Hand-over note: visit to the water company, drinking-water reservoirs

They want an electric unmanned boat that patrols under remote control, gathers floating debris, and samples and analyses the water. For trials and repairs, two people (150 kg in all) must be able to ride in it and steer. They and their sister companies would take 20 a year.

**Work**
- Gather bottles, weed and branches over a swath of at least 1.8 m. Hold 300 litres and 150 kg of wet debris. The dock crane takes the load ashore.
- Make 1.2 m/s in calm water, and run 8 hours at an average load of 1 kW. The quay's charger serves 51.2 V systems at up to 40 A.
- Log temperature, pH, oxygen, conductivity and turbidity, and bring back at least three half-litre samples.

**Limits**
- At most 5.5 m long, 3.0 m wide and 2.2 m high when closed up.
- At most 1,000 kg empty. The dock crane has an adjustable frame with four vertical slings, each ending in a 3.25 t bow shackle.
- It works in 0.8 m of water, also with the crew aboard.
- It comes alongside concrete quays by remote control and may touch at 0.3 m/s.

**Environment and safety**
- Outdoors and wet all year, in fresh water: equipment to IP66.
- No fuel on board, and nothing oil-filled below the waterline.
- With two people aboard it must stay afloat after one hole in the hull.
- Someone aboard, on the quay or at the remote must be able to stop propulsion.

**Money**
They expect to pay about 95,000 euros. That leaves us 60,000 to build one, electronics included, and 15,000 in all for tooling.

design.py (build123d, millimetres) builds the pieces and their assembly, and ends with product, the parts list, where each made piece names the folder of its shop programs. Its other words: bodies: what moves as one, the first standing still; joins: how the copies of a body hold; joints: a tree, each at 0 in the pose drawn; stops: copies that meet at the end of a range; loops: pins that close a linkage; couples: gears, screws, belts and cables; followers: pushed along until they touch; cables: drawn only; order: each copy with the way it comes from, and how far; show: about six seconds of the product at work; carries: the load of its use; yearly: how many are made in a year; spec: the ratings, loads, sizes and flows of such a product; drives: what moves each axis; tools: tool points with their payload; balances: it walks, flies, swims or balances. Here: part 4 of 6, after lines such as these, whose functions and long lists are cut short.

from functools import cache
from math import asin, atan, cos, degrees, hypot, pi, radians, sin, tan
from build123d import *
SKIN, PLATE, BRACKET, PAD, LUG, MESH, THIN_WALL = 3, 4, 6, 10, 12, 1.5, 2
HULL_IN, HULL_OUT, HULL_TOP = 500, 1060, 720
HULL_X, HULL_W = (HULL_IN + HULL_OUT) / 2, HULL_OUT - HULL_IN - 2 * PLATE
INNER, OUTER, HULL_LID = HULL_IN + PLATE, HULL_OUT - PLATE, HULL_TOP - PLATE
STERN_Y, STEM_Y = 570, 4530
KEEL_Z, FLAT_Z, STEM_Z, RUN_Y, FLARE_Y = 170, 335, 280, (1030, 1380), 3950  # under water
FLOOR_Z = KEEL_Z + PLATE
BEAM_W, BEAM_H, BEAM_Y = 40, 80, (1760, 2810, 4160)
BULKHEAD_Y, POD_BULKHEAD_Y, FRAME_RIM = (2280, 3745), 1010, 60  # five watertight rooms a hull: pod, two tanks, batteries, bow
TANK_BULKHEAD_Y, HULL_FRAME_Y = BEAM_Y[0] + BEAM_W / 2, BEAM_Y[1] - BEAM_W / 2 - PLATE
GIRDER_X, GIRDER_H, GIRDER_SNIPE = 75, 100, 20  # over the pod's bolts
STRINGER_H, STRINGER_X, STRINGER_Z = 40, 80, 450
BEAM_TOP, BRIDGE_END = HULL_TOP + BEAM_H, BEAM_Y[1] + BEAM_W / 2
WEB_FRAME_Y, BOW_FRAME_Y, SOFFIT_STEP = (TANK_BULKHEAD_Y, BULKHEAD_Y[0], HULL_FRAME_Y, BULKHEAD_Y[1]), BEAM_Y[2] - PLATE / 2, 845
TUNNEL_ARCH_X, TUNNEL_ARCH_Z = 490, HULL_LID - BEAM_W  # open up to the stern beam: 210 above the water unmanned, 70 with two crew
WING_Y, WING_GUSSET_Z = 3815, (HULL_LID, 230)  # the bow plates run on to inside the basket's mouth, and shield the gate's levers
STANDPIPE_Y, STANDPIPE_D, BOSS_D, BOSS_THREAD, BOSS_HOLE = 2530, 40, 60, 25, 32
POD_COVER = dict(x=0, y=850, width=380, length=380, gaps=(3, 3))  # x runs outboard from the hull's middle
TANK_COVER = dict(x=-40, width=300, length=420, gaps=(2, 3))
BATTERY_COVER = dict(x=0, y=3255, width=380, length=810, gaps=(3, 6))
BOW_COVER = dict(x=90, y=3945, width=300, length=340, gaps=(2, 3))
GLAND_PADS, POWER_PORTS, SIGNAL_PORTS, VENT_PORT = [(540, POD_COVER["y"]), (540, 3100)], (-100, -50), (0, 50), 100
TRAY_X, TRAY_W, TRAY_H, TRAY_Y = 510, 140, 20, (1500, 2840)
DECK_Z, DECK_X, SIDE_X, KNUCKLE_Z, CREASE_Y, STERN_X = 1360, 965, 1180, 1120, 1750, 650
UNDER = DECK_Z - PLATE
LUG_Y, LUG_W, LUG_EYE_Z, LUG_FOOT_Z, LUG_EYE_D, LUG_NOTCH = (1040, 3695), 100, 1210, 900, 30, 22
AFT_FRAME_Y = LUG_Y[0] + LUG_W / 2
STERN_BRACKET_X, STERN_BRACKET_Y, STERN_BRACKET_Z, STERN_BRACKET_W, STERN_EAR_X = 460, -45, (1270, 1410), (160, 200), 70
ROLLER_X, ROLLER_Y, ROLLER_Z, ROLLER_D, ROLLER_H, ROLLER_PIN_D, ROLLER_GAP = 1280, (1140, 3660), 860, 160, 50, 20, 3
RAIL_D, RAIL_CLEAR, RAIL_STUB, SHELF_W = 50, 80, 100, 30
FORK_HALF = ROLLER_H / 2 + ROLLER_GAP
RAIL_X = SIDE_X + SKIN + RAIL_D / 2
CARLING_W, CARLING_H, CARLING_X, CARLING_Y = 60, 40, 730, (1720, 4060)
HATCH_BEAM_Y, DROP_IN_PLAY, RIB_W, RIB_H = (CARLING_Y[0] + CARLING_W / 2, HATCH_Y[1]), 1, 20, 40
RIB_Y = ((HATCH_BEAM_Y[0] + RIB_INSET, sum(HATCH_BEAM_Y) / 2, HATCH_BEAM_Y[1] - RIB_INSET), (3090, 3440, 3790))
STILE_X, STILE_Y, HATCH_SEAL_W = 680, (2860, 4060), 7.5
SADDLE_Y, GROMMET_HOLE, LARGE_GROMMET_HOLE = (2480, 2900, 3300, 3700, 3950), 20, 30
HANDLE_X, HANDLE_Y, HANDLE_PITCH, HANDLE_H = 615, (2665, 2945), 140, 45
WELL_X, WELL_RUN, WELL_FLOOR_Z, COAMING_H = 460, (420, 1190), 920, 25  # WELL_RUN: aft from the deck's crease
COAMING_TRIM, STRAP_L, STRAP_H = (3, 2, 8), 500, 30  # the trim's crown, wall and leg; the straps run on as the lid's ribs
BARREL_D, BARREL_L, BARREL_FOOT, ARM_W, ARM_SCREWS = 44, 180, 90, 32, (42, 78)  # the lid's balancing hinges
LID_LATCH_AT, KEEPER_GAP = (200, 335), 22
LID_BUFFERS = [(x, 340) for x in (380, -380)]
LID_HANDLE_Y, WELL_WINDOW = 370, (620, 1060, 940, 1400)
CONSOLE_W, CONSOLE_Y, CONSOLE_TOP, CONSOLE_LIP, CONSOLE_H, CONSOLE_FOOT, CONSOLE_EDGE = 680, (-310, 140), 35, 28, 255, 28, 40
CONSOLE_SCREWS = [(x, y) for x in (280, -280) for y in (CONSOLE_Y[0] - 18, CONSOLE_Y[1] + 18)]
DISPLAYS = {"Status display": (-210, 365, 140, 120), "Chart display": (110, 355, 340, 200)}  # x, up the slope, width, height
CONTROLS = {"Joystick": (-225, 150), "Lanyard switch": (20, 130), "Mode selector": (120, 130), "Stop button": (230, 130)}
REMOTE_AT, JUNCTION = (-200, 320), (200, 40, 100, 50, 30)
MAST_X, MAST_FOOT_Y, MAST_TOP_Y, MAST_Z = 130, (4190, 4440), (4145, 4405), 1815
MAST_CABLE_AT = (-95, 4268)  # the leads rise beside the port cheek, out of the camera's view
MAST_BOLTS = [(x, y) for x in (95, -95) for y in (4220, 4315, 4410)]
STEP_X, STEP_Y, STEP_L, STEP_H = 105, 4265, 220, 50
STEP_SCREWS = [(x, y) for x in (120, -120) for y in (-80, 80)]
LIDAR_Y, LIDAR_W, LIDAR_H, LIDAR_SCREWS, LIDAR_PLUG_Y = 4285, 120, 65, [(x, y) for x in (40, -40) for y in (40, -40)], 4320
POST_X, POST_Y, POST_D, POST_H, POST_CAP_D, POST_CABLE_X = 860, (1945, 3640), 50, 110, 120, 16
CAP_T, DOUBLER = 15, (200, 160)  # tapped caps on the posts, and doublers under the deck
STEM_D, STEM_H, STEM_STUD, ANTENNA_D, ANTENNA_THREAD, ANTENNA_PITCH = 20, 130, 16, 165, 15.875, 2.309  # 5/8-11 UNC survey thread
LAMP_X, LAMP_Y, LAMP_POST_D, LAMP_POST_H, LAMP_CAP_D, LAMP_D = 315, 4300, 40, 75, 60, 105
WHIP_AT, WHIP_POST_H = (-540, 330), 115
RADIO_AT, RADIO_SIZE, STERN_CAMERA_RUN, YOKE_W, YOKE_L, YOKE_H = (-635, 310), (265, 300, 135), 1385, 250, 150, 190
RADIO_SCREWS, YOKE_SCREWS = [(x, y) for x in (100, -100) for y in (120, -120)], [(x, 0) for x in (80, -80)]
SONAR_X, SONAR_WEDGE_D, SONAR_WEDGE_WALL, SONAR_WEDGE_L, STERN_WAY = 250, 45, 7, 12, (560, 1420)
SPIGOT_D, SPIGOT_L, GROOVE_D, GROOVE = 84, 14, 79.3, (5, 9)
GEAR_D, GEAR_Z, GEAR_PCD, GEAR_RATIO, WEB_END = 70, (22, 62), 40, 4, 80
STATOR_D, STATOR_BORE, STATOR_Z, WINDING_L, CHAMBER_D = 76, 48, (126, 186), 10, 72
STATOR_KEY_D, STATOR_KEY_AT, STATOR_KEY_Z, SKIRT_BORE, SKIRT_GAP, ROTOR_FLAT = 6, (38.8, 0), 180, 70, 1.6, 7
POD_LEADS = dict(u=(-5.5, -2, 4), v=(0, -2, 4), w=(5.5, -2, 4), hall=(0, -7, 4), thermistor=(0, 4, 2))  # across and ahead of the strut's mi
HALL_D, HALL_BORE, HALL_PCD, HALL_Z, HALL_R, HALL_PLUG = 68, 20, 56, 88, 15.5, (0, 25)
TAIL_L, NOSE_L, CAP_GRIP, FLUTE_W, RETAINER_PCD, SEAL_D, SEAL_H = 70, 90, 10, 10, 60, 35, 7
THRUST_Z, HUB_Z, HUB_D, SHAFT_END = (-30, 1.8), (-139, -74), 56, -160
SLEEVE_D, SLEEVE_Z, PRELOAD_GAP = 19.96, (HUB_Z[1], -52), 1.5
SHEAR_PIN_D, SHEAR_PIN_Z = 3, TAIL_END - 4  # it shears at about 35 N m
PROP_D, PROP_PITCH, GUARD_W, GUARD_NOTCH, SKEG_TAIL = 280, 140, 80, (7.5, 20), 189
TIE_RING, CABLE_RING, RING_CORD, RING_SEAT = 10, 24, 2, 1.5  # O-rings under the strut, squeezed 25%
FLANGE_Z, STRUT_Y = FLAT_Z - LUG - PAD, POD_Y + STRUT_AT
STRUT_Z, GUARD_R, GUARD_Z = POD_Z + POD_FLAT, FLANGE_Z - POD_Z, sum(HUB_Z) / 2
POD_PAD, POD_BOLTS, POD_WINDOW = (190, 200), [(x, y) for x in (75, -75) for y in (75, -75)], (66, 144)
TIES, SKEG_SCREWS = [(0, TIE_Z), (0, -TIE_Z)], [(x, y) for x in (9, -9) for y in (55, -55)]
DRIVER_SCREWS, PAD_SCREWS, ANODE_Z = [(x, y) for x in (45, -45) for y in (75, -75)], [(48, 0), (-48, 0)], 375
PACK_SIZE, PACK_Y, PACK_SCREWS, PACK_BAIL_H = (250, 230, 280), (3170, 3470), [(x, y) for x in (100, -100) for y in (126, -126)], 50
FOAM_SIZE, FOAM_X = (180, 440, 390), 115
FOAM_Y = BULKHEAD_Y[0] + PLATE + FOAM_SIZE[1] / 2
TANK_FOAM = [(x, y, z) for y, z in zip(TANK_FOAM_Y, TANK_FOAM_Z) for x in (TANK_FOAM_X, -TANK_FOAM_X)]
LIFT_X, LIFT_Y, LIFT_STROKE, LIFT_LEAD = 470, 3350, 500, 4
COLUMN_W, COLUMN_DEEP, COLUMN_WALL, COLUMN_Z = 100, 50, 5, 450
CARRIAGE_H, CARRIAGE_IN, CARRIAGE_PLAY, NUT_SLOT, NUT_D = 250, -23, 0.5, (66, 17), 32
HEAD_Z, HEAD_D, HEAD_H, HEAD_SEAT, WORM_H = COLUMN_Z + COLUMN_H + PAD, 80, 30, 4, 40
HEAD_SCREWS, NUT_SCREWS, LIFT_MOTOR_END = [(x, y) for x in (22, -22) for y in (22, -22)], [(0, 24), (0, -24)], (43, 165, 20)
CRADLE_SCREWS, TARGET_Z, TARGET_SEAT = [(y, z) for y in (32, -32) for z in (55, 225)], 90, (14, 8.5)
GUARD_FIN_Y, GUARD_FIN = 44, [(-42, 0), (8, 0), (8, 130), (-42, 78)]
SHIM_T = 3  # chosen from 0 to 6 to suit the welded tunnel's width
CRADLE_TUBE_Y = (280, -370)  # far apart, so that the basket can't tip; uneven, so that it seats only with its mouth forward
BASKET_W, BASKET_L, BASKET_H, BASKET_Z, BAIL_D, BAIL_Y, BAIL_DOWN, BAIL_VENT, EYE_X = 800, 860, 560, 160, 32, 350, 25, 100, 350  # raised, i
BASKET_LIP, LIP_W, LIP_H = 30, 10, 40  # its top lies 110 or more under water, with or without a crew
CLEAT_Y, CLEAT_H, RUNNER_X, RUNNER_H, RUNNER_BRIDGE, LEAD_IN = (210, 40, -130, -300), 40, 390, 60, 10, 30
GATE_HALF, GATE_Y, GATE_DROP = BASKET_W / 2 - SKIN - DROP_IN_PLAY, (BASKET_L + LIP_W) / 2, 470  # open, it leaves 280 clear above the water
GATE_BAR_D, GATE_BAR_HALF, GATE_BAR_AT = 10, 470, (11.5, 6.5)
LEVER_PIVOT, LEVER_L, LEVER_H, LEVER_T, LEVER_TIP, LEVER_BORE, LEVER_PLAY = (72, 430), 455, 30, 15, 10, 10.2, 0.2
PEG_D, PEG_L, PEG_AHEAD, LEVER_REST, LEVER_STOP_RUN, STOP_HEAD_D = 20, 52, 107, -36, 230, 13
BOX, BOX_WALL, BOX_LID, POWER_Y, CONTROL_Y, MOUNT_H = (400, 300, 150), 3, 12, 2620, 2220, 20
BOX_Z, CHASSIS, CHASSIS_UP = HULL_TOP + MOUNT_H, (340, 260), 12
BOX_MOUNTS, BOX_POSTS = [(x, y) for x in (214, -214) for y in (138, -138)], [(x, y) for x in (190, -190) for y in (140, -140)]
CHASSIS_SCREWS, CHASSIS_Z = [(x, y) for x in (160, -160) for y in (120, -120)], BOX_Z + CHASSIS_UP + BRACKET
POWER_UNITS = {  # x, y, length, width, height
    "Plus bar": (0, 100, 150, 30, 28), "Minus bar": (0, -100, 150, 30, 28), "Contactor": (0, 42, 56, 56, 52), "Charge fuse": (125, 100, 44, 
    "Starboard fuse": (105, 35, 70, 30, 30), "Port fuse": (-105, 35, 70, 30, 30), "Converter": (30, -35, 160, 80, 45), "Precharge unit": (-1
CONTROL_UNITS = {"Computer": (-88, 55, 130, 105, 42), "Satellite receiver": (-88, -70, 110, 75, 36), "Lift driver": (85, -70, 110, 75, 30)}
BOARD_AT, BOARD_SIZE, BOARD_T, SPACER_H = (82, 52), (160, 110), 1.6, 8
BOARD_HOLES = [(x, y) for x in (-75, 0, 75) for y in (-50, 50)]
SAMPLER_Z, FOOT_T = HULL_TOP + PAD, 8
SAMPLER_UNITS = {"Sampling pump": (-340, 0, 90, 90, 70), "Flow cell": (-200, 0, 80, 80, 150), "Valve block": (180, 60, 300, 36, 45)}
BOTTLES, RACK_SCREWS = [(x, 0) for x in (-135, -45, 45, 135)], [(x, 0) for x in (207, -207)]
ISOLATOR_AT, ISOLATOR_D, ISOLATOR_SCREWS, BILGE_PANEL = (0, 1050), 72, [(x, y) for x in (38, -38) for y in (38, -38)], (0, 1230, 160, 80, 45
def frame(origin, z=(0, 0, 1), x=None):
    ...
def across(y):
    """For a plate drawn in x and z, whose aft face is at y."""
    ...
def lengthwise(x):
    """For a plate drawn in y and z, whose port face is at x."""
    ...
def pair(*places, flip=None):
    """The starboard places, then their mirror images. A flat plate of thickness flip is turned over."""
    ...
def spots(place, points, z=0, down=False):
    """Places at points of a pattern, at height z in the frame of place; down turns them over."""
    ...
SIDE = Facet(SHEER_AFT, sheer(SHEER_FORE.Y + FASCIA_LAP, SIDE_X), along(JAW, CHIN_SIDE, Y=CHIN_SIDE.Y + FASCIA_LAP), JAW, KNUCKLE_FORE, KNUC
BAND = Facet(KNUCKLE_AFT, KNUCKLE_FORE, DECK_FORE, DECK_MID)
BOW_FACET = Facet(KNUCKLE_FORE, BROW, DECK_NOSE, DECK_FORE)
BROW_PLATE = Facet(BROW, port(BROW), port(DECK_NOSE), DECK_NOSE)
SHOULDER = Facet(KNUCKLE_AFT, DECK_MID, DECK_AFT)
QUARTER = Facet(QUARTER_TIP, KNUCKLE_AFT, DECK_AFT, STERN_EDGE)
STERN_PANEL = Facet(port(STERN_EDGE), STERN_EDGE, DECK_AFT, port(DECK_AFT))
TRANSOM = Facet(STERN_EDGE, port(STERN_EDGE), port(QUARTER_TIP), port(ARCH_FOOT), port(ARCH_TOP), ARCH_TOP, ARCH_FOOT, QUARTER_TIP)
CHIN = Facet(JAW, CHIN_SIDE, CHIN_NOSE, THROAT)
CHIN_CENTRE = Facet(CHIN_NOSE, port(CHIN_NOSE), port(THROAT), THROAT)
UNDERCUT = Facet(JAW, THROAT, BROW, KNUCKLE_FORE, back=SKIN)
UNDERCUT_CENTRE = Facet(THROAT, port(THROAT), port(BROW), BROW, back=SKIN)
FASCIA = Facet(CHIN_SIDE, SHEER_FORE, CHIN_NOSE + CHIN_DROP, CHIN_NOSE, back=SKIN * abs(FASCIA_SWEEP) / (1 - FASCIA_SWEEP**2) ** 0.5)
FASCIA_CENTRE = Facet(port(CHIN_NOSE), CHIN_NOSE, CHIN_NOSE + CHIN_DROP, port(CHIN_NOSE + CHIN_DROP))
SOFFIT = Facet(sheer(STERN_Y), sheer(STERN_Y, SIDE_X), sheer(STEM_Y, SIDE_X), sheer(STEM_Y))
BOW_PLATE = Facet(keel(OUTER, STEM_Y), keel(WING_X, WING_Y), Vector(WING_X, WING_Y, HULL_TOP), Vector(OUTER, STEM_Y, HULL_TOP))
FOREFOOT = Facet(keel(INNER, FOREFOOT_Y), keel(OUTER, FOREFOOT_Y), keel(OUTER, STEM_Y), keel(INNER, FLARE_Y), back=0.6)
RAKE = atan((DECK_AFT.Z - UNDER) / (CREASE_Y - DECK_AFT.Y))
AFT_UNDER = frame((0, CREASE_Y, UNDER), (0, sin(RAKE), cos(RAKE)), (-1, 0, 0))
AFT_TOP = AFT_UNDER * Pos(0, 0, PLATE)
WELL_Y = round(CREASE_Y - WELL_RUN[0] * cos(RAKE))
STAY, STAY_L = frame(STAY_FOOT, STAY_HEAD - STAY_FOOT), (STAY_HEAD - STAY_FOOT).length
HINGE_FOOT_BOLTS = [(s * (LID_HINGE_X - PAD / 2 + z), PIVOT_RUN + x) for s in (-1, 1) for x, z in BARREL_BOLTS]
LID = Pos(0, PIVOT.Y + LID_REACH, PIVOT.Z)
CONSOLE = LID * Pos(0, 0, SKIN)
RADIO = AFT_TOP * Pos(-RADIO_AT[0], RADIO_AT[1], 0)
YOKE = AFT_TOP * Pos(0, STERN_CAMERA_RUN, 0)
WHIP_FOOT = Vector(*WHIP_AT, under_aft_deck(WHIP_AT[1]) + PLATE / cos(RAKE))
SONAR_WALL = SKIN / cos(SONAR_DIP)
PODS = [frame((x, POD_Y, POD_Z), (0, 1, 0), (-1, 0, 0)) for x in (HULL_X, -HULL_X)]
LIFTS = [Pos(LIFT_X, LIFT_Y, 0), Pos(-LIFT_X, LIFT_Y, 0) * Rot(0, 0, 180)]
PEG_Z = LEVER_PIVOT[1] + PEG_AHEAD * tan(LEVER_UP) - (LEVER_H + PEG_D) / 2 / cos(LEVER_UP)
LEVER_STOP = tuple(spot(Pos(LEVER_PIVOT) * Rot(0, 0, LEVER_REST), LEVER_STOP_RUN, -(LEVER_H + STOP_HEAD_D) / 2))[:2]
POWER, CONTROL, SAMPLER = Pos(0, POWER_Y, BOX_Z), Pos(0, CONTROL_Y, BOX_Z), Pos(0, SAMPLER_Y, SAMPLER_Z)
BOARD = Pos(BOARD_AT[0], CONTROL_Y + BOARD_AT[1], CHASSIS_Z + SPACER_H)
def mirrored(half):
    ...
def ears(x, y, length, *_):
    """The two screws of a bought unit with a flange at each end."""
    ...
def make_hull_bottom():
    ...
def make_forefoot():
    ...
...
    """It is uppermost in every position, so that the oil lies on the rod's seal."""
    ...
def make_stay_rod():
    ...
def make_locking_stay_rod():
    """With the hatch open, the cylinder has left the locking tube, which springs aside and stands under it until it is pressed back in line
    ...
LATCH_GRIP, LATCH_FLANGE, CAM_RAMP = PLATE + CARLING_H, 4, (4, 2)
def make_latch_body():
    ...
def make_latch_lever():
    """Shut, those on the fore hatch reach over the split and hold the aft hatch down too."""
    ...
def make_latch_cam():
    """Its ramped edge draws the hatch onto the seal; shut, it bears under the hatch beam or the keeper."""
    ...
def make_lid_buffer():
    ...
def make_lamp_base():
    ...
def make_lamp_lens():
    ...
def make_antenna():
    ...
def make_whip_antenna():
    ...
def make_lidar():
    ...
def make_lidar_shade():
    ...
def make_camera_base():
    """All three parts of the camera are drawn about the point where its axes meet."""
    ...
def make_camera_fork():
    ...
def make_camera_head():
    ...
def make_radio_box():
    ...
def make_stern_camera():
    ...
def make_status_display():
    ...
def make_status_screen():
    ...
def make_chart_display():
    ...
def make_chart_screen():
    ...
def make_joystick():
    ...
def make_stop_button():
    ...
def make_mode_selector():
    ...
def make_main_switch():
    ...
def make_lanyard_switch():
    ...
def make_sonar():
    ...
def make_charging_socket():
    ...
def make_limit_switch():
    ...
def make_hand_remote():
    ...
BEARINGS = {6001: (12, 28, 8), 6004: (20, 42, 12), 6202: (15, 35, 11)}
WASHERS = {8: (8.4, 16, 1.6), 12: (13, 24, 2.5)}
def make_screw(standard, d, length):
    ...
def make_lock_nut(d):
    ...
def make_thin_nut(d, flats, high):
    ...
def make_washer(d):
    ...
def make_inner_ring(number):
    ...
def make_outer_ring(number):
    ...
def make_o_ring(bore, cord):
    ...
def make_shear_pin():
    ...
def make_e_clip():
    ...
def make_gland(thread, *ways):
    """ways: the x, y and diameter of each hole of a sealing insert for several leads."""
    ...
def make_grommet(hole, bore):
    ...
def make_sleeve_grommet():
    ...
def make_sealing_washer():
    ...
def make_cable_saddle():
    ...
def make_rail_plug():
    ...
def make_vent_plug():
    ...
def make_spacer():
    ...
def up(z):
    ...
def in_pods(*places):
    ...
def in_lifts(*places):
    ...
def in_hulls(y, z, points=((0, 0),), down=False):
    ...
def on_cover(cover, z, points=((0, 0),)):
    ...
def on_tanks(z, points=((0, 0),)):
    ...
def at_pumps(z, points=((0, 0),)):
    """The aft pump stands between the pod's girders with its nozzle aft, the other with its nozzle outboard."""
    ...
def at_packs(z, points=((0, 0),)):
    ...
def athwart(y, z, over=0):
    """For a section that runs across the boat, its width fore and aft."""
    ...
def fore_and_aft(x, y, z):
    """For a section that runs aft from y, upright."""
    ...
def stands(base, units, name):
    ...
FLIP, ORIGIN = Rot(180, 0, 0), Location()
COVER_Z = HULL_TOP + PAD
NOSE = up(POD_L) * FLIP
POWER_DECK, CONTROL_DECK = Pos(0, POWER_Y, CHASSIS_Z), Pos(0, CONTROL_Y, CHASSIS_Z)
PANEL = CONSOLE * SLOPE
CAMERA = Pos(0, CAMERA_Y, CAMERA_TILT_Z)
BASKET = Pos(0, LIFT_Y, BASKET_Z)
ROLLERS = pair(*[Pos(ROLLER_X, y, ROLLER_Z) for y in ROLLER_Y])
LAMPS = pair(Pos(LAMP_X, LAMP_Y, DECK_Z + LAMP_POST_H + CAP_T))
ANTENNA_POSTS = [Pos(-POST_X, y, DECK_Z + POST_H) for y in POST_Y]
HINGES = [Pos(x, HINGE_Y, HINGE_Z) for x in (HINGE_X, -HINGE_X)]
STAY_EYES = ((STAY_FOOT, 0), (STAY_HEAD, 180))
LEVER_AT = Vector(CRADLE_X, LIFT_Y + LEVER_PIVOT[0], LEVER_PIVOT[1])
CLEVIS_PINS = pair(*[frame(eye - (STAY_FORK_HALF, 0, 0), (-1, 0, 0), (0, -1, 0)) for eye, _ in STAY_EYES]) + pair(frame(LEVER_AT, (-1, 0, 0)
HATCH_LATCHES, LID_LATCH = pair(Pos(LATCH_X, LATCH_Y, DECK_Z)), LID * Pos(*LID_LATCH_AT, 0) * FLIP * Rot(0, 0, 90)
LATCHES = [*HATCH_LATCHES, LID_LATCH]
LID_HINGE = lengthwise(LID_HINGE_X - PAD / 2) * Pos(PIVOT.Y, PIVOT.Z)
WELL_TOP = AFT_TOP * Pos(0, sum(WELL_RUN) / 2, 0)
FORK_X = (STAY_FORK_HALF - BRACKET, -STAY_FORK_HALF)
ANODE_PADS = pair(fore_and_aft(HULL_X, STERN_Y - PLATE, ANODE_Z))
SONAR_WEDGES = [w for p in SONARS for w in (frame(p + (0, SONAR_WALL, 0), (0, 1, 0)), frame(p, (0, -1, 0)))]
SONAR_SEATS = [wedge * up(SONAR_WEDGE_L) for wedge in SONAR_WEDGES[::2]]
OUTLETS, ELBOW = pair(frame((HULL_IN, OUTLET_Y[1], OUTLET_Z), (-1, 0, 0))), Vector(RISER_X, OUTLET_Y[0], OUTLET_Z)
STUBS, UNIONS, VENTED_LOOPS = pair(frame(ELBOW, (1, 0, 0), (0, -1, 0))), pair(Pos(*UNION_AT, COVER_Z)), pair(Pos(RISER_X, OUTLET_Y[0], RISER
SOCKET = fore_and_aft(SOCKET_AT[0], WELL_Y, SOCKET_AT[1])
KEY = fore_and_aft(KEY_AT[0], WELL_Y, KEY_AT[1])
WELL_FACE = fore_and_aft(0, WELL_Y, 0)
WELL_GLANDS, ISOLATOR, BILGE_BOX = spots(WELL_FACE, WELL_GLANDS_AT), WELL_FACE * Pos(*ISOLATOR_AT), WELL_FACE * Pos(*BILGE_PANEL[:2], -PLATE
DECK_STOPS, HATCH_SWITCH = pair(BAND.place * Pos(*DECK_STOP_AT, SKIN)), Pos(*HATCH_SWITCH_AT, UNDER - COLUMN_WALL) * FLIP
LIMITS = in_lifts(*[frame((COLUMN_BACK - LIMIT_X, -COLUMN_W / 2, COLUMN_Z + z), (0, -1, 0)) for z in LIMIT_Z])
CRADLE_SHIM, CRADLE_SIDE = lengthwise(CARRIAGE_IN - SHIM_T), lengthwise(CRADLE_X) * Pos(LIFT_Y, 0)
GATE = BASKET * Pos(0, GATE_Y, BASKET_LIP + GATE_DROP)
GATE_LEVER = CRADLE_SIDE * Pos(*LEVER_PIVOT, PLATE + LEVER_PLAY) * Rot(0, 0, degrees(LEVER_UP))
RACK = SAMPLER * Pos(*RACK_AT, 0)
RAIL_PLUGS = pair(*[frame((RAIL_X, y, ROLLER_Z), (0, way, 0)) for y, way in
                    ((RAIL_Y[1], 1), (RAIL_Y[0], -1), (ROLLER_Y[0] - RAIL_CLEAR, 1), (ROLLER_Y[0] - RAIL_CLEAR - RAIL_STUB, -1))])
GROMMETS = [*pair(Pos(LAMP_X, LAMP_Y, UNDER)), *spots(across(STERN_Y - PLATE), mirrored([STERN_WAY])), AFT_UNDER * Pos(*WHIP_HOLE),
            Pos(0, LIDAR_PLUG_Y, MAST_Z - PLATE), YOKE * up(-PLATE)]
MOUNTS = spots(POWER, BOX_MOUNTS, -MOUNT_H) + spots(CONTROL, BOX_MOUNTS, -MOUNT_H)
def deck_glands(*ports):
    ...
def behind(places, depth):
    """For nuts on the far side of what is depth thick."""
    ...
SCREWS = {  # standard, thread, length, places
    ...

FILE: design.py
    "Tank cover screw": ("ISO4762", 6, 14, on_tanks(COVER_Z + BRACKET, cover_screws(TANK_COVER))),
    "Battery cover screw": ("ISO4762", 6, 14, on_cover(BATTERY_COVER, COVER_Z + BRACKET, cover_screws(BATTERY_COVER))),
    "Bow cover screw": ("ISO4762", 6, 14, on_cover(BOW_COVER, COVER_Z + BRACKET, cover_screws(BOW_COVER))),
    "Driver screw": ("ISO4762", 5, 16, on_cover(POD_COVER, COVER_Z + BRACKET + 1, DRIVER_SCREWS)),
    "Battery screw, nylon patch": ("ISO4762", 8, 16, at_packs(PLATE, PACK_SCREWS)),
    "Bilge pump screw": ("ISO4762", 6, 16, at_pumps(PAD + FOOT_T, PAD_SCREWS)),
    "Anode screw": ("ISO4762", 6, 16, [p for pad in ANODE_PADS for p in spots(pad, PAD_SCREWS, PAD + FOOT_T)]),
    "Pod bolt, thread lock": ("ISO4017", 10, 20, in_hulls(STRUT_Y, FLANGE_Z, POD_BOLTS, down=True)),
    "Strut tie, thread lock": ("ISO4762", 8, 120, in_hulls(STRUT_Y, FLANGE_Z + PAD + WASHERS[8][2], TIES)),
    "Skeg screw, thread lock": ("ISO4762", 5, 16, in_pods(*spots(SKEG_SEAT, SKEG_SCREWS, BRACKET))),
    "Nose screw, thread lock": ("ISO4762", 5, 20, in_pods(*spots(NOSE, POD_SCREWS, -CAP_GRIP, down=True))),
    "Tail screw, thread lock": ("ISO4762", 5, 20, in_pods(*spots(ORIGIN, POD_SCREWS, -CAP_GRIP, down=True))),
    "Retainer screw, thread lock": ("ISO4762", 4, 10, in_pods(*spots(ORIGIN, RETAINER_SCREWS, SPIGOT_L + SKIN))),
    "Gearbox screw, thread lock": ("ISO4762", 4, 25, in_pods(*spots(ORIGIN, GEAR_SCREWS, WEB_END))),
    "Hall board screw": ("ISO7045", 3, 6, in_pods(*spots(ORIGIN, HALL_SCREWS, HALL_Z + BOARD_T))),
    "Lift motor screw, thread lock": ("ISO4762", 6, 80, in_lifts(*spots(ORIGIN, HEAD_SCREWS, WORM_Z + WORM_H))),
    "Lead nut screw": ("ISO4762", 5, 20, in_lifts(*spots(ORIGIN, NUT_SCREWS, COLUMN_Z + NUT_SLOT[1] - 10, down=True))),

    "Cradle screw": ("ISO4762", 8, 25, in_lifts(*spots(up(COLUMN_Z) * CARRIAGE_FACE, CRADLE_SCREWS, SHIM_T + PLATE))),
    "Target screw": ("ISO4762", 8, 16, in_lifts(up(COLUMN_Z) * TARGET)),
    "Lever stop screw": ("ISO4762", 8, 16, pair(CRADLE_SIDE * Pos(*LEVER_STOP, PLATE))),
    "Mount screw": ("ISO4762", 6, 12, [p * up(MOUNT_H + PLATE) for p in MOUNTS]),
    "Box lid screw": ("ISO4762", 6, 25, [p for box in (POWER, CONTROL) for p in spots(box, BOX_POSTS, BOX[2] + BOX_LID)]),
    "Chassis screw": ("ISO4762", 5, 12, spots(POWER_DECK, CHASSIS_SCREWS) + spots(CONTROL_DECK, CHASSIS_SCREWS)),
    "Power unit screw": ("ISO4762", 4, 10, spots(POWER_DECK, unit_screws(POWER_UNITS), PLATE)),
    "Control unit screw": ("ISO4762", 4, 10, spots(CONTROL_DECK, unit_screws(CONTROL_UNITS), PLATE)),
    "Board screw": ("ISO7045", 3, 6, spots(BOARD, BOARD_HOLES, BOARD_T)),
    "Sampler screw": ("ISO4762", 4, 12, spots(SAMPLER, unit_screws(SAMPLER_UNITS), PLATE)),
    "Rack screw, thread lock": ("ISO4762", 4, 10, spots(RACK, RACK_SCREWS, SKIN)),
    "Handle screw": ("ISO4762", 8, 20, [p for y in HANDLE_Y for p in spots(ORIGIN, handle_screws(y), UNDER, down=True)]),
    "Lid handle screw": ("ISO4762", 8, 20, spots(LID, LID_HANDLE_SCREWS, SKIN)),
    "Lid hinge bolt": ("ISO4762", 8, 25, spots(AFT_TOP, HINGE_FOOT_BOLTS, BRACKET)),
    "Lid strap screw, thread lock": ("ISO4762", 8, 20, pair(*spots(LID_HINGE, [(x, 0) for x in ARM_SCREWS], PAD))),
    "Well screw": ("ISO4762", 4, 16, spots(ISOLATOR, ISOLATOR_SCREWS, PLATE) + spots(WELL_FACE, ears(*BILGE_PANEL))),
    "Hinge deck screw": ("ISO7380", 6, 16, spots(ORIGIN, HINGE_DECK_SCREWS, DECK_Z + SKIN)),
    "Hinge hatch screw": ("ISO7380", 6, 16, spots(ORIGIN, HINGE_HATCH_SCREWS, DECK_Z + SKIN)),
    "Console screw": ("ISO7380", 6, 16, spots(CONSOLE, CONSOLE_SCREWS, SKIN)),
    "Display screw": ("ISO4762", 4, 12, [p for name in DISPLAYS for p in spots(PANEL, display_screws(name), -SKIN, down=True)]),
    "Junction screw": ("ISO4762", 4, 16, spots(CONSOLE, ears(*JUNCTION), PLATE)),
    "Mast bolt": ("ISO4762", 8, 25, spots(ORIGIN, MAST_BOLTS, DECK_Z + BRACKET)),
    "Camera screw": ("ISO4762", 5, 16, spots(ORIGIN, CAMERA_SCREWS, MAST_Z)),
    "Bracket screw": ("ISO4762", 4, 16, spots(Pos(0, STEP_Y, MAST_Z), STEP_SCREWS, SKIN)),
    "Lidar screw, thread lock": ("ISO4762", 4, 10, spots(Pos(0, LIDAR_Y, MAST_Z), LIDAR_SCREWS, STEP_H - SKIN, down=True)),
    "Radio screw": ("ISO4762", 6, 16, spots(RADIO, RADIO_SCREWS, -PLATE, down=True)),
    "Yoke bolt": ("ISO4762", 8, 20, spots(YOKE, YOKE_SCREWS, PLATE)),
    "Yoke clamp screw, thread lock": ("ISO4762", 8, 20, [YOKE * frame((s * YOKE_W / 2, 0, YOKE_PIVOT_Z), (s, 0, 0)) for s in (1, -1)]),
}
LOCK_NUTS = {  # thread, places
    "Propeller nut": (12, in_pods(up(HUB_Z[0] - WASHERS[12][2]) * FLIP)),
    "Roller nut": (12, behind(ROLLERS, ROLLER_PIN_GRIP / 2 + 0.3 + WASHERS[12][2])),
    "Mount nut": (6, behind(MOUNTS, PLATE)),
    "Hinge nut": (6, behind(SCREWS["Hinge hatch screw"][3], SKIN + PLATE)),
    "Latch nut": (8, behind(LATCHES, LATCH_GRIP + PLATE)),
    "Lever stop nut": (8, behind(SCREWS["Lever stop screw"][3], PLATE)),
    "Lid hinge nut": (8, behind(SCREWS["Lid hinge bolt"][3], BRACKET + PLATE)),
    "Well nut": (4, behind(SCREWS["Well screw"][3], 2 * PLATE)),
    "Console nut": (6, behind(SCREWS["Console screw"][3], 2 * SKIN)),
    "Junction nut": (4, behind(SCREWS["Junction screw"][3], PLATE + SKIN)),
    "Buffer nut": (8, spots(LID, LID_BUFFERS, SKIN)),
    "Mast nut": (8, behind(SCREWS["Mast bolt"][3], BRACKET + PLATE)),
    "Bracket nut": (4, behind(SCREWS["Bracket screw"][3], SKIN + PLATE)),
    "Yoke nut": (8, behind(SCREWS["Yoke bolt"][3], 2 * PLATE)),
}


def copies(piece, places):
    return [place * piece for place in places]


def screws(name):
    return copies(make_screw(*SCREWS[name][:3]), SCREWS[name][3])


def nuts(name):
    return copies(make_lock_nut(LOCK_NUTS[name][0]), LOCK_NUTS[name][1])


if __name__ == "__main__":
    assembly = Compound(children=[
        across(STERN_Y - PLATE) * make_stern_bulkhead(),  # Stern bulkhead-1
        *copies(make_hull_bottom(), in_hulls(0, 0)),  # Hull bottom
        *copies(make_forefoot(), pair(FOREFOOT.place, flip=PLATE)),  # Forefoot
        *copies(make_inner_side(), pair(lengthwise(HULL_IN), flip=PLATE)),  # Inner side
        *copies(make_outer_side(), pair(lengthwise(OUTER), flip=PLATE)),  # Outer side
        *copies(make_bow_plate(), pair(BOW_PLATE.place, flip=PLATE)),  # Bow plate
        *copies(make_wing_gusset(), pair(*map(up, WING_GUSSET_Z), flip=PLATE)),  # Wing gusset
        *copies(make_hull_deck(), pair(up(HULL_LID), flip=PLATE)),  # Hull deck
        *copies(make_soffit(), pair(SOFFIT.place, flip=SKIN)),  # Soffit
        *copies(make_bulkhead(), pair(*[Pos(HULL_X, 0, 0) * across(y) for y in (*BULKHEAD_Y, TANK_BULKHEAD_Y)])),  # Bulkhead
        *copies(make_hull_frame(), pair(Pos(HULL_X, 0, 0) * across(HULL_FRAME_Y))),  # Hull frame
        *copies(make_pod_bulkhead(), pair(Pos(HULL_X, 0, 0) * across(POD_BULKHEAD_Y))),  # Pod bulkhead
        *copies(make_stringer(), pair(*[fore_and_aft(HULL_X + s * STRINGER_X, BULKHEAD_Y[1], FLOOR_Z + STRINGER_H / 2) for s in (1, -1)],
                                      *[fore_and_aft(HULL_X + s * (HULL_W - STRINGER_H) / 2, BULKHEAD_Y[1], STRINGER_Z) * Rot(0, 0, 90) for s in (1, -1)])),  # Stringer
        *copies(make_pod_pad(), in_hulls(STRUT_Y, FLAT_Z - LUG)),  # Pod pad
        *copies(make_pod_girder(), pair(*[lengthwise(HULL_X + s * GIRDER_X - BRACKET / 2) * Pos((STERN_Y + POD_BULKHEAD_Y) / 2, FLAT_Z + PLATE) for s in (1, -1)], flip=BRACKET)),  # Pod girder
        *copies(make_standpipe(), in_hulls(STANDPIPE_Y, FLOOR_Z)),  # Standpipe
        *copies(make_outlet_stub(), STUBS),  # Outlet stub
        *copies(make_outlet_riser(), pair(Pos(ELBOW) * Rot(0, 0, 90))),  # Outlet riser
        *copies(make_gland_boss(), in_hulls(STRUT_Y, FLAT_Z + PLATE) + in_hulls(STANDPIPE_Y, HULL_TOP) + [p * up(-PAD) for p in UNIONS + VENTED_LOOPS]),  # Gland boss
        *copies(make_mounting_pad(), at_pumps(0) + ANODE_PADS),  # Mounting pad
        *copies(make_battery_bearer(), at_packs(-LUG, [(0, y) for x, y in PACK_SCREWS if x > 0])),  # Battery bearer
        *copies(make_gland_pad(), pair(*spots(ORIGIN, GLAND_PADS, HULL_TOP))),  # Gland pad
        *copies(make_pod_cover_ring(), on_cover(POD_COVER, HULL_TOP)),  # Pod cover ring
        *copies(make_tank_cover_ring(), on_tanks(HULL_TOP)),  # Tank cover ring
        *copies(make_battery_cover_ring(), on_cover(BATTERY_COVER, HULL_TOP)),  # Battery cover ring
        *copies(make_bow_cover_ring(), on_cover(BOW_COVER, HULL_TOP)),  # Bow cover ring
        *copies(make_pod_cover_gasket(), on_cover(POD_COVER, HULL_TOP)),  # Pod cover gasket
        *copies(make_tank_cover_gasket(), on_tanks(HULL_TOP)),  # Tank cover gasket
        *copies(make_battery_cover_gasket(), on_cover(BATTERY_COVER, HULL_TOP)),  # Battery cover gasket
        *copies(make_bow_cover_gasket(), on_cover(BOW_COVER, HULL_TOP)),  # Bow cover gasket
        *copies(make_pod_cover(), on_cover(POD_COVER, COVER_Z)),  # Pod cover
        *copies(make_tank_cover(), on_tanks(COVER_Z)),  # Tank cover
        *copies(make_battery_cover(), on_cover(BATTERY_COVER, COVER_Z)),  # Battery cover
        *copies(make_bow_cover(), on_cover(BOW_COVER, COVER_Z)),  # Bow cover
        up(HULL_LID) * make_bridge_deck(),  # Bridge deck-1
        *copies(make_cross_beam(), [athwart(y, HULL_TOP + BEAM_H / 2) for y in BEAM_Y] + [athwart(STERN_Y - PLATE - BEAM_H / 2, TUNNEL_ARCH_Z + BEAM_W / 2, over=90)]),  # Cross beam
        *copies(make_cable_tray(), pair(fore_and_aft(TRAY_X, TRAY_Y[1], BEAM_TOP))),  # Cable tray
        *copies(make_web_frame(), pair(*map(across, WEB_FRAME_Y), flip=PLATE)),  # Web frame
        *copies(make_aft_frame(), pair(across(AFT_FRAME_Y), flip=PLATE)),  # Aft frame
        across(BOW_FRAME_Y) * make_bow_frame(),  # Bow frame-1
        *copies(make_carling(), pair(fore_and_aft(CARLING_X, sum(CARLING_Y) / 2, UNDER - CARLING_H / 2))),  # Carling
        *copies(make_hatch_beam(), [athwart(y, UNDER - CARLING_H / 2) for y in HATCH_BEAM_Y]),  # Hatch beam
        up(UNDER - PAD) * make_hinge_ledge(),  # Hinge ledge-1
        *copies(make_well_side(), pair(lengthwise(WELL_X), flip=PLATE)),  # Well side
        across(WELL_Y) * make_well_front(),  # Well front-1
        athwart((STERN_Y + WELL_Y) / 2, WELL_FLOOR_Z - PLATE - CARLING_H / 2) * make_floor_beam(),  # Floor beam-1
        up(WELL_FLOOR_Z - PLATE) * make_well_floor(),  # Well floor-1
        *copies(make_coaming(), [WELL_TOP * Rot(0, 0, turn) for turn in (0, 180)]),  # Coaming
        WELL_TOP * up(COAMING_H - COAMING_TRIM[0]) * make_coaming_trim(),  # Coaming trim-1
        lengthwise(LID_LATCH_AT[0] - LUG / 2) * make_latch_keeper(),  # Latch keeper-1
        *copies(make_side_plate(), pair(SIDE.place, flip=SKIN)),  # Side plate
        *copies(make_side_band(), pair(BAND.place, flip=SKIN)),  # Side band
        *copies(make_bow_facet(), pair(BOW_FACET.place, flip=SKIN)),  # Bow facet
        *copies(make_shoulder(), pair(SHOULDER.place, flip=SKIN)),  # Shoulder
        *copies(make_quarter(), pair(QUARTER.place, flip=SKIN)),  # Quarter
        *copies(make_chin(), pair(CHIN.place, flip=SKIN)),  # Chin
        *copies(make_undercut(), pair(UNDERCUT.place, flip=SKIN)),  # Undercut
        *copies(make_fascia(), pair(FASCIA.place, flip=SKIN)),  # Fascia
        BROW_PLATE.place * make_brow(),  # Brow-1
        CHIN_CENTRE.place * make_chin_centre(),  # Chin centre-1
        UNDERCUT_CENTRE.place * make_undercut_centre(),  # Undercut centre-1
        FASCIA_CENTRE.place * make_fascia_centre(),  # Fascia centre-1
        STERN_PANEL.place * make_stern_panel(),  # Stern panel-1
        TRANSOM.place * make_transom(),  # Transom-1
        *copies(make_side_deck(), pair(up(UNDER), flip=PLATE)),  # Side deck
        up(UNDER) * make_foredeck(),  # Foredeck-1
        AFT_UNDER * make_aft_deck(),  # Aft deck-1
        *copies(make_lifting_lug(), pair(*[lengthwise(SIDE_X - LUG) * Pos(y, LUG_EYE_Z) for y in LUG_Y], flip=LUG)),  # Lifting lug
        *copies(make_stern_ear(), pair(*[lengthwise(STERN_BRACKET_X + s * STERN_EAR_X - BRACKET / 2) for s in (1, -1)], flip=BRACKET)),  # Stern ear
        *copies(make_stern_bracket(), pair(fore_and_aft(STERN_BRACKET_X, STERN_BRACKET_Y, 0))),  # Stern bracket
        *copies(make_rub_rail(), pair(fore_and_aft(RAIL_X, RAIL_Y[1], ROLLER_Z))),  # Rub rail
        *copies(make_rail_stub(), pair(fore_and_aft(RAIL_X, ROLLER_Y[0] - RAIL_CLEAR, ROLLER_Z))),  # Rail stub
        *copies(make_rail_plug(), RAIL_PLUGS),  # Rail plug
        *copies(make_rail_shelf(), pair(fore_and_aft(SIDE_X + SKIN + SHELF_W / 2, ROLLER_Y[1] - FORK_BASE, ROLLER_Z + (RAIL_D + SKIN) / 2))),  # Rail shelf
        *copies(make_roller_fork(), pair(*[p * up(z) for p in ROLLERS[:2] for z in (FORK_HALF, -FORK_HALF - BRACKET)], flip=BRACKET)),  # Roller fork
        *copies(make_roller(), ROLLERS),  # Roller
        *copies(make_roller_pin(), [p * up(ROLLER_PIN_GRIP / 2) for p in ROLLERS]),  # Roller pin
        *copies(make_washer(12), behind(ROLLERS, ROLLER_PIN_GRIP / 2 + 0.3)),  # Roller washer
        *copies(make_post_doubler(), pair(*[Pos(POST_X, y, UNDER - PAD) for y in POST_Y])),  # Post doubler
        *copies(make_post(), pair(*[Pos(POST_X, y, DECK_Z) for y in POST_Y])),  # Post
        *copies(make_bollard_cap(), [Pos(POST_X, y, DECK_Z + POST_H) for y in POST_Y]),  # Bollard cap
        *copies(make_antenna_cap(), ANTENNA_POSTS),  # Antenna cap
        *copies(make_antenna_stem(), [p * up(CAP_T) for p in ANTENNA_POSTS]),  # Antenna stem
        *copies(make_sleeve_grommet(), [p * Pos(POST_CABLE_X, 0, CAP_T) for p in ANTENNA_POSTS]),  # Sleeve grommet
        *copies(make_antenna(), [p * up(CAP_T + STEM_H) for p in ANTENNA_POSTS]),  # Satellite antenna
        *copies(make_lamp_post(), pair(Pos(LAMP_X, LAMP_Y, DECK_Z))),  # Lamp post
        Pos(WHIP_FOOT) * make_whip_post(),  # Whip post-1
        *copies(make_lamp_cap(), [p * up(-CAP_T) for p in LAMPS] + [Pos(WHIP_FOOT) * up(WHIP_POST_H)]),  # Lamp cap
        Pos(WHIP_FOOT) * up(WHIP_POST_H + CAP_T) * make_whip_antenna(),  # Whip antenna-1
        LAMPS[0] * make_lamp_base(),  # Red lamp base-1
        LAMPS[0] * make_lamp_lens(),  # Red lamp lens-1
        LAMPS[1] * make_lamp_base(),  # Green lamp base-1
        LAMPS[1] * make_lamp_lens(),  # Green lamp lens-1
        up(DECK_Z) * make_mast_foot(),  # Mast foot-1
        *copies(make_mast_cheek(), pair(lengthwise(MAST_X - PLATE), flip=PLATE)),  # Mast cheek
        up(MAST_Z - PLATE) * make_mast_top(),  # Mast top-1
        Pos(0, MAST_TOP_Y[0], MAST_Z) * make_hatch_buffer(),  # Hatch buffer-1
        Pos(0, STEP_Y, MAST_Z) * make_lidar_bracket(),  # Lidar bracket-1
        Pos(0, LIDAR_Y, MAST_Z + STEP_H) * make_lidar(),  # Lidar-1
        Pos(0, LIDAR_Y, MAST_Z + STEP_H) * make_lidar_shade(),  # Lidar shade-1
        CAMERA * make_camera_base(),  # Camera base-1
        CAMERA * make_camera_fork(),  # Camera fork-1
        CAMERA * make_camera_head(),  # Camera head-1
        RADIO * make_radio_box(),  # Radio box-1
        YOKE * make_camera_yoke(),  # Camera yoke-1
        YOKE * up(YOKE_PIVOT_Z) * make_stern_camera(),  # Stern camera-1
        *copies(make_sonar_wedge(), SONAR_WEDGES),  # Sonar wedge
        *copies(make_sonar(), SONAR_SEATS),  # Sonar
        up(UNDER) * make_aft_hatch(),  # Aft hatch-1
        up(UNDER) * make_hatch_seal(),  # Hatch seal-1
        up(UNDER) * make_fore_hatch(),  # Fore hatch-1
        *copies(make_aft_hatch_rib(), [athwart(y, UNDER - RIB_H / 2) for y in RIB_Y[0]]),  # Aft hatch rib
        *copies(make_fore_hatch_rib(), [athwart(y, UNDER - RIB_H / 2) for y in RIB_Y[1]]),  # Fore hatch rib
        *copies(make_fore_hatch_stile(), pair(fore_and_aft(STILE_X, sum(STILE_Y) / 2, UNDER - RIB_H / 2))),  # Fore hatch stile
        *copies(make_latch_body(), LATCHES),  # Latch body
        *copies(make_latch_lever(), LATCHES),  # Latch lever
        *copies(make_latch_cam(), LATCHES),  # Latch cam
        *copies(make_handle(), [Pos(x, y, DECK_Z) for y in HANDLE_Y for x in (HANDLE_X, -HANDLE_X)]),  # Hatch handle
        *copies(make_hinge_fixed_leaf(), HINGES),  # Hinge fixed leaf
        *copies(make_hinge_moving_leaf(), HINGES),  # Hinge moving leaf
        LID * make_cockpit_lid(),  # Cockpit lid-1
        LID * Pos(0, LID_HANDLE_Y, 0) * FLIP * Rot(0, 0, 90) * make_handle(),  # Lid handle-1
        *copies(make_lid_strap(), pair(LID_HINGE, flip=PAD)),  # Lid strap
        *copies(make_lid_hinge_barrel(), pair(LID_HINGE * Rot(0, 0, -degrees(RAKE)))),  # Lid hinge barrel
        *copies(make_lid_hinge_arm(), pair(LID_HINGE * Rot(0, 0, -90))),  # Lid hinge arm
        *copies(make_stay_fork(), [p for eye, turn in STAY_EYES for p in pair(*[Pos(eye) * lengthwise(x) * Rot(0, 0, turn) for x in FORK_X], flip=BRACKET)]),  # Stay fork
        STAY * make_stay_tube(),  # Locking stay tube-1
        STAY * make_locking_stay_rod(),  # Locking stay rod-1
        pair(STAY)[1] * make_stay_tube(),  # Stay tube-1
        pair(STAY)[1] * make_stay_rod(),  # Stay rod-1
        *copies(make_clevis_pin(), CLEVIS_PINS),  # Clevis pin
        *copies(make_e_clip(), [p * up(CLIP_Z - CLIP_T) * Rot(0, 0, turn) for p, turn in zip(CLEVIS_PINS, (90, -90, -90, 90, 0, 0))]),  # Pin clip
        *copies(make_lid_buffer(), spots(LID, LID_BUFFERS)),  # Lid buffer
        CONSOLE * make_console(),  # Console-1
        *copies(make_console_cheek(), pair(CONSOLE * lengthwise(CONSOLE_W / 2), flip=SKIN)),  # Console cheek
        stands(PANEL, DISPLAYS, "Status display") * make_status_display(),  # Status display-1
        stands(PANEL, DISPLAYS, "Status display") * make_status_screen(),  # Status screen-1
        stands(PANEL, DISPLAYS, "Chart display") * make_chart_display(),  # Chart display-1
        stands(PANEL, DISPLAYS, "Chart display") * make_chart_screen(),  # Chart screen-1
        stands(PANEL, CONTROLS, "Joystick") * make_joystick(),  # Joystick-1
        stands(PANEL, CONTROLS, "Lanyard switch") * make_lanyard_switch(),  # Lanyard switch-1
        stands(PANEL, CONTROLS, "Mode selector") * make_mode_selector(),  # Mode selector-1
        stands(PANEL, CONTROLS, "Stop button") * make_stop_button(),  # Stop button-1
        CONSOLE * Pos(*JUNCTION[:2], 0) * make_console_junction(),  # Console junction-1
        CONSOLE * Pos(*REMOTE_AT, 0) * make_hand_remote(),  # Hand remote-1
        SOCKET * make_charging_socket(),  # Charging socket-1
        KEY * make_main_switch(),  # Main switch-1
        ISOLATOR * make_battery_isolator(),  # Battery isolator-1
        BILGE_BOX * make_bilge_panel(),  # Bilge panel-1

        *copies(make_stop_button(), DECK_STOPS),  # Deck stop button
        *copies(make_thin_nut(22, 27, 6), behind(spots(PANEL, CONTROLS.values()), SKIN) + behind([*OUTLETS, KEY, *HATCH_LATCHES], PLATE) + behind([DECK_STOPS[0], LID_LATCH, DECK_STOPS[1]], SKIN)),  # Panel nut
        *copies(make_thin_nut(30, 36, 6), behind(SONAR_SEATS, 2 * SONAR_WEDGE_L + SONAR_WALL) + behind([SOCKET], PLATE)),  # Large panel nut
        *copies(make_pod_housing(), PODS),  # Pod housing
        *copies(make_pod_nose(), in_pods(NOSE)),  # Pod nose
        *copies(make_pod_tail(), PODS),  # Pod tail
        *copies(make_o_ring(79, 3), in_pods(up(sum(GROOVE) / 2), NOSE * up(sum(GROOVE) / 2))),  # Pod O-ring
        *copies(make_stator(), PODS),  # Motor stator
        *copies(make_o_ring(SKIRT_BORE, RING_CORD), in_pods(up(STATOR_Z[1] + SKIRT_GAP / 2))),  # Stator O-ring
        *copies(make_rotor(), PODS),  # Motor rotor
        *copies(make_rotor_shaft(), PODS),  # Rotor shaft
        *copies(make_magnet_ring(), PODS),  # Hall magnet ring
        *copies(make_hall_board(), in_pods(up(HALL_Z))),  # Hall board
        *copies(make_spacer(), in_pods(*spots(ORIGIN, HALL_SCREWS, WEB_END)) + spots(BOARD, BOARD_HOLES, -SPACER_H)),  # Board spacer
        *copies(make_outer_ring(6001), in_pods(*map(up, ROTOR_BEARING_Z))),  # Rotor 2RS bearing outer ring
        *copies(make_inner_ring(6001), in_pods(*map(up, ROTOR_BEARING_Z))),  # Rotor 2RS bearing inner ring
        *copies(make_wave_washer(), in_pods(NOSE * up(NOSE_SEAT_Z + PRELOAD_GAP / 2))),  # Rotor wave washer
        *copies(make_gear_ring(), PODS),  # Gearbox ring
        *copies(make_planet_carrier(), PODS),  # Gearbox carrier
        *copies(make_sun_gear(), PODS),  # Gearbox sun
        *copies(make_propeller_shaft(), PODS),  # Propeller shaft
        *copies(make_seal_sleeve(), PODS),  # Seal sleeve
        *copies(make_outer_ring(6004), in_pods(*map(up, THRUST_Z))),  # Shaft 2RS bearing outer ring
        *copies(make_inner_ring(6004), in_pods(*map(up, THRUST_Z))),  # Shaft 2RS bearing inner ring
        *copies(make_bearing_retainer(), in_pods(up(SPIGOT_L))),  # Bearing retainer
        *copies(make_shaft_seal(), in_pods(up(1 + SEAL_H - TAIL_L), up(1 - TAIL_L))),  # Shaft seal
        *copies(make_shear_pin(), in_pods(POD_TOP * Pos(0, -SHEAR_PIN_Z, -15))),  # Shear pin
        PODS[0] * make_right_hand_propeller(),  # Right-hand propeller-1
        PODS[1] * make_left_hand_propeller(),  # Left-hand propeller-1
        *copies(make_washer(12), in_pods(up(HUB_Z[0]) * FLIP)),  # Propeller washer
        *copies(make_o_ring(TIE_RING, RING_CORD), in_hulls(STRUT_Y, STRUT_Z + RING_SEAT / 2, TIES)),  # Tie O-ring
        *copies(make_o_ring(CABLE_RING, RING_CORD), in_hulls(STRUT_Y, STRUT_Z + RING_SEAT / 2)),  # Strut O-ring
        *copies(make_pod_strut(), in_hulls(STRUT_Y, STRUT_Z)),  # Pod strut
        *copies(make_pod_flange(), in_hulls(STRUT_Y, FLANGE_Z)),  # Pod flange
        *copies(make_washer(8), in_hulls(STRUT_Y, FLANGE_Z + PAD, TIES)),  # Tie washer
        *copies(make_weed_guard(), in_pods(up(GUARD_Z - GUARD_W / 2))),  # Weed guard
        *copies(make_pod_gasket(), in_hulls(STRUT_Y, FLANGE_Z + PAD)),  # Pod gasket
        *copies(make_skeg_foot(), in_pods(SKEG_SEAT)),  # Skeg foot
        *copies(make_skeg(), pair(lengthwise(HULL_X - BRACKET / 2) * Pos(STRUT_Y, 0), flip=BRACKET)),  # Skeg
        *copies(make_motor_driver(), in_hulls(POD_COVER["y"], COVER_Z)),  # Motor driver
        *copies(make_sealing_washer(), on_cover(POD_COVER, COVER_Z + BRACKET, DRIVER_SCREWS)),  # Sealing washer
        *copies(make_battery_pack(), at_packs(0)),  # Battery pack
        *copies(make_bilge_pump(), at_pumps(PAD)),  # Bilge pump
        *copies(make_bilge_outlet(), OUTLETS),  # Bilge outlet
        *copies(make_check_valve(), OUTLETS),  # Non-return valve
        *copies(make_hose_union(), UNIONS),  # Hose union
        *copies(make_vented_loop(), VENTED_LOOPS),  # Vented loop
        *copies(make_anode(), [p * up(PAD) for p in ANODE_PADS]),  # Anode
        *copies(make_foam_block(), in_hulls(FOAM_Y, FLOOR_Z + STRINGER_H, mirrored([(FOAM_X, 0)]))),  # Foam block
        *copies(make_tank_foam(), pair(*[Pos(HULL_X + x, y, z) for x, y, z in TANK_FOAM])),  # Tank foam
        *copies(make_gland(20), deck_glands(*POWER_PORTS)),  # Deck power gland
        *copies(make_gland(16), deck_glands(*SIGNAL_PORTS)),  # Deck signal gland
        *copies(make_vent_plug(), deck_glands(VENT_PORT) + on_tanks(COVER_Z + BRACKET) + on_cover(BOW_COVER, COVER_Z + BRACKET)),  # Vent plug
        *copies(make_gland(BOSS_THREAD, *POD_LEADS.values()), in_hulls(STRUT_Y, FLAT_Z + PLATE + PAD)),  # Pod gland
        *copies(make_gland(16), WELL_GLANDS),  # Well gland
        *copies(make_thin_nut(16, 22, 4), behind(WELL_GLANDS, PLATE)),  # Gland nut
        *copies(make_grommet(GROMMET_HOLE, 10), GROMMETS),  # Grommet
        Pos(*MAST_CABLE_AT, UNDER) * make_grommet(LARGE_GROMMET_HOLE, 23),  # Large grommet-1
        *copies(make_cable_saddle(), pair(*[Pos(CARLING_X + 2, y, UNDER - CARLING_H) for y in SADDLE_Y])),  # Cable saddle
        *copies(make_lift_column(), in_lifts(up(COLUMN_Z) * COLUMN)),  # Lift column
        *copies(make_column_foot(), in_lifts(up(COLUMN_Z - PAD))),  # Column foot
        *copies(make_column_cap(), in_lifts(up(HEAD_Z - PAD))),  # Column cap
        *copies(make_head_guard(), in_lifts(*[up(HEAD_Z) * across(y) for y in (GUARD_FIN_Y, -GUARD_FIN_Y - PLATE)])),  # Head guard
        *copies(make_column_stay(), pair(across(LIFT_Y - PLATE / 2), flip=PLATE)),  # Column stay
        *copies(make_thrust_housing(), in_lifts(up(HEAD_Z))),  # Thrust housing
        *copies(make_outer_ring(6202), in_lifts(up(BEARING_Z))),  # Lift 2RS bearing outer ring
        *copies(make_inner_ring(6202), in_lifts(up(BEARING_Z))),  # Lift 2RS bearing inner ring
        *copies(ring(25, 15, 0, 5), in_lifts(up(BEARING_Z + BEARINGS[6202][2]))),  # Bearing lock nut
        *copies(make_lead_screw(), LIFTS),  # Lead screw
        *copies(make_lead_nut(), in_lifts(up(COLUMN_Z + NUT_SLOT[1]))),  # Lead nut
        *copies(make_screw_bush(), in_lifts(up(COLUMN_Z))),  # Screw bush
        *copies(make_worm_motor(), in_lifts(up(WORM_Z))),  # Lift motor
        *copies(make_worm_output(), in_lifts(up(WORM_Z))),  # Lift motor output
        *copies(make_lift_carriage(), in_lifts(up(COLUMN_Z))),  # Lift carriage
        *copies(make_limit_switch(), LIMITS),  # Limit switch
        HATCH_SWITCH * make_limit_switch(),  # Hatch switch-1
        *copies(make_thin_nut(12, 18, 6), [*LIMITS, HATCH_SWITCH * up(PAD - COLUMN_WALL)]),  # Switch nut
        *copies(make_cradle_shim(), in_lifts(CRADLE_SHIM)),  # Cradle shim
        *copies(make_cradle_side(), pair(CRADLE_SIDE, flip=PLATE)),  # Cradle side
        *copies(make_cradle_tube(), [athwart(LIFT_Y + y, CRADLE_Z) for y in CRADLE_TUBE_Y]),  # Cradle tube
        *copies(make_cradle_fin(), pair(*[across(LIFT_Y + y - PLATE / 2) for y in CRADLE_TUBE_Y], flip=PLATE)),  # Cradle fin
        *copies(make_gate_lever(), pair(GATE_LEVER, flip=LEVER_T)),  # Gate lever
        *copies(make_lever_peg(), pair(frame((HULL_IN, LEVER_AT.Y + PEG_AHEAD, PEG_Z), (-1, 0, 0)))),  # Lever peg
        BASKET * make_basket_shell(),  # Basket shell-1
        BASKET * fore_and_aft(0, -BASKET_L / 2, BASKET_H / 2) * make_basket_back(),  # Basket back-1
        BASKET * athwart(GATE_Y, BASKET_LIP - LIP_H / 2) * make_basket_lip(),  # Basket lip-1
        *copies(make_gate_guide(), pair(BASKET * Pos(BASKET_W / 2, GATE_Y, BASKET_LIP) * Rot(0, 0, 90))),  # Gate guide
        GATE * make_basket_gate(),  # Basket gate-1
        GATE * frame((-GATE_BAR_HALF, *GATE_BAR_AT), (1, 0, 0)) * make_gate_bar(),  # Gate bar-1
        *copies(make_basket_bail(), [BASKET * frame((MESH - BASKET_W / 2, s * BAIL_Y, BASKET_H - BAIL_DOWN), (1, 0, 0), (0, -1, 0)) for s in (1, -1)]),  # Basket bail
        *copies(make_basket_eye(), pair(*[BASKET * lengthwise(EYE_X) * Pos(s * BAIL_Y, BASKET_H - BAIL_DOWN) for s in (1, -1)], flip=PLATE)),  # Basket eye
        *copies(make_basket_cleat(), [BASKET * fore_and_aft(0, y + SKIN / 2, 0) for y in CLEAT_Y]),  # Basket cleat
        *copies(make_basket_runner(), pair(BASKET * lengthwise(RUNNER_X - SKIN / 2), flip=SKIN)),  # Basket runner
        *copies(make_box_mount(), MOUNTS),  # Box mount
        POWER * make_power_box(),  # Power box-1
        CONTROL * make_control_box(),  # Control box-1
        *copies(make_box_lid(), [box * up(BOX[2]) for box in (POWER, CONTROL)]),  # Box lid
        *copies(make_gland(20), [POWER * p for p in POWER_M20]),  # Box power gland
        *copies(make_gland(16), [POWER * p for p in POWER_M16] + [CONTROL * p for p in CONTROL_M16]),  # Box signal gland
        POWER * up(CHASSIS_UP) * make_power_chassis(),  # Power chassis-1
        CONTROL * up(CHASSIS_UP) * make_control_chassis(),  # Control chassis-1
        *copies(make_bus_bar(), [stands(POWER_DECK, POWER_UNITS, name) for name in ("Plus bar", "Minus bar")]),  # Bus bar
        *copies(make_drive_fuse(), [stands(POWER_DECK, POWER_UNITS, name) for name in ("Starboard fuse", "Port fuse")]),  # Drive fuse
        stands(POWER_DECK, POWER_UNITS, "Charge fuse") * make_charge_fuse(),  # Charge fuse-1
        stands(POWER_DECK, POWER_UNITS, "Contactor") * make_contactor(),  # Contactor-1
        stands(POWER_DECK, POWER_UNITS, "Converter") * make_converter(),  # Converter-1
        stands(POWER_DECK, POWER_UNITS, "Precharge unit") * make_precharge_unit(),  # Precharge unit-1
        stands(CONTROL_DECK, CONTROL_UNITS, "Computer") * make_computer(),  # Computer-1
        stands(CONTROL_DECK, CONTROL_UNITS, "Satellite receiver") * make_satellite_receiver(),  # Satellite receiver-1
        stands(CONTROL_DECK, CONTROL_UNITS, "Lift driver") * make_lift_driver(),  # Lift driver-1
        BOARD * make_controller_board(),  # Controller board-1
        SAMPLER * up(-PAD) * make_sampler_base(),  # Sampler base-1
        stands(SAMPLER, SAMPLER_UNITS, "Sampling pump") * make_sampling_pump(),  # Sampling pump-1
        stands(SAMPLER, SAMPLER_UNITS, "Sampling pump") * make_pump_rotor(),  # Pump rotor-1
        stands(SAMPLER, SAMPLER_UNITS, "Flow cell") * make_flow_cell(),  # Flow cell-1
        stands(SAMPLER, SAMPLER_UNITS, "Flow cell") * up(CELL_H) * make_sonde(),  # Water sonde-1
        stands(SAMPLER, SAMPLER_UNITS, "Valve block") * make_valve_block(),  # Valve block-1
        RACK * make_bottle_rack(),  # Bottle rack-1
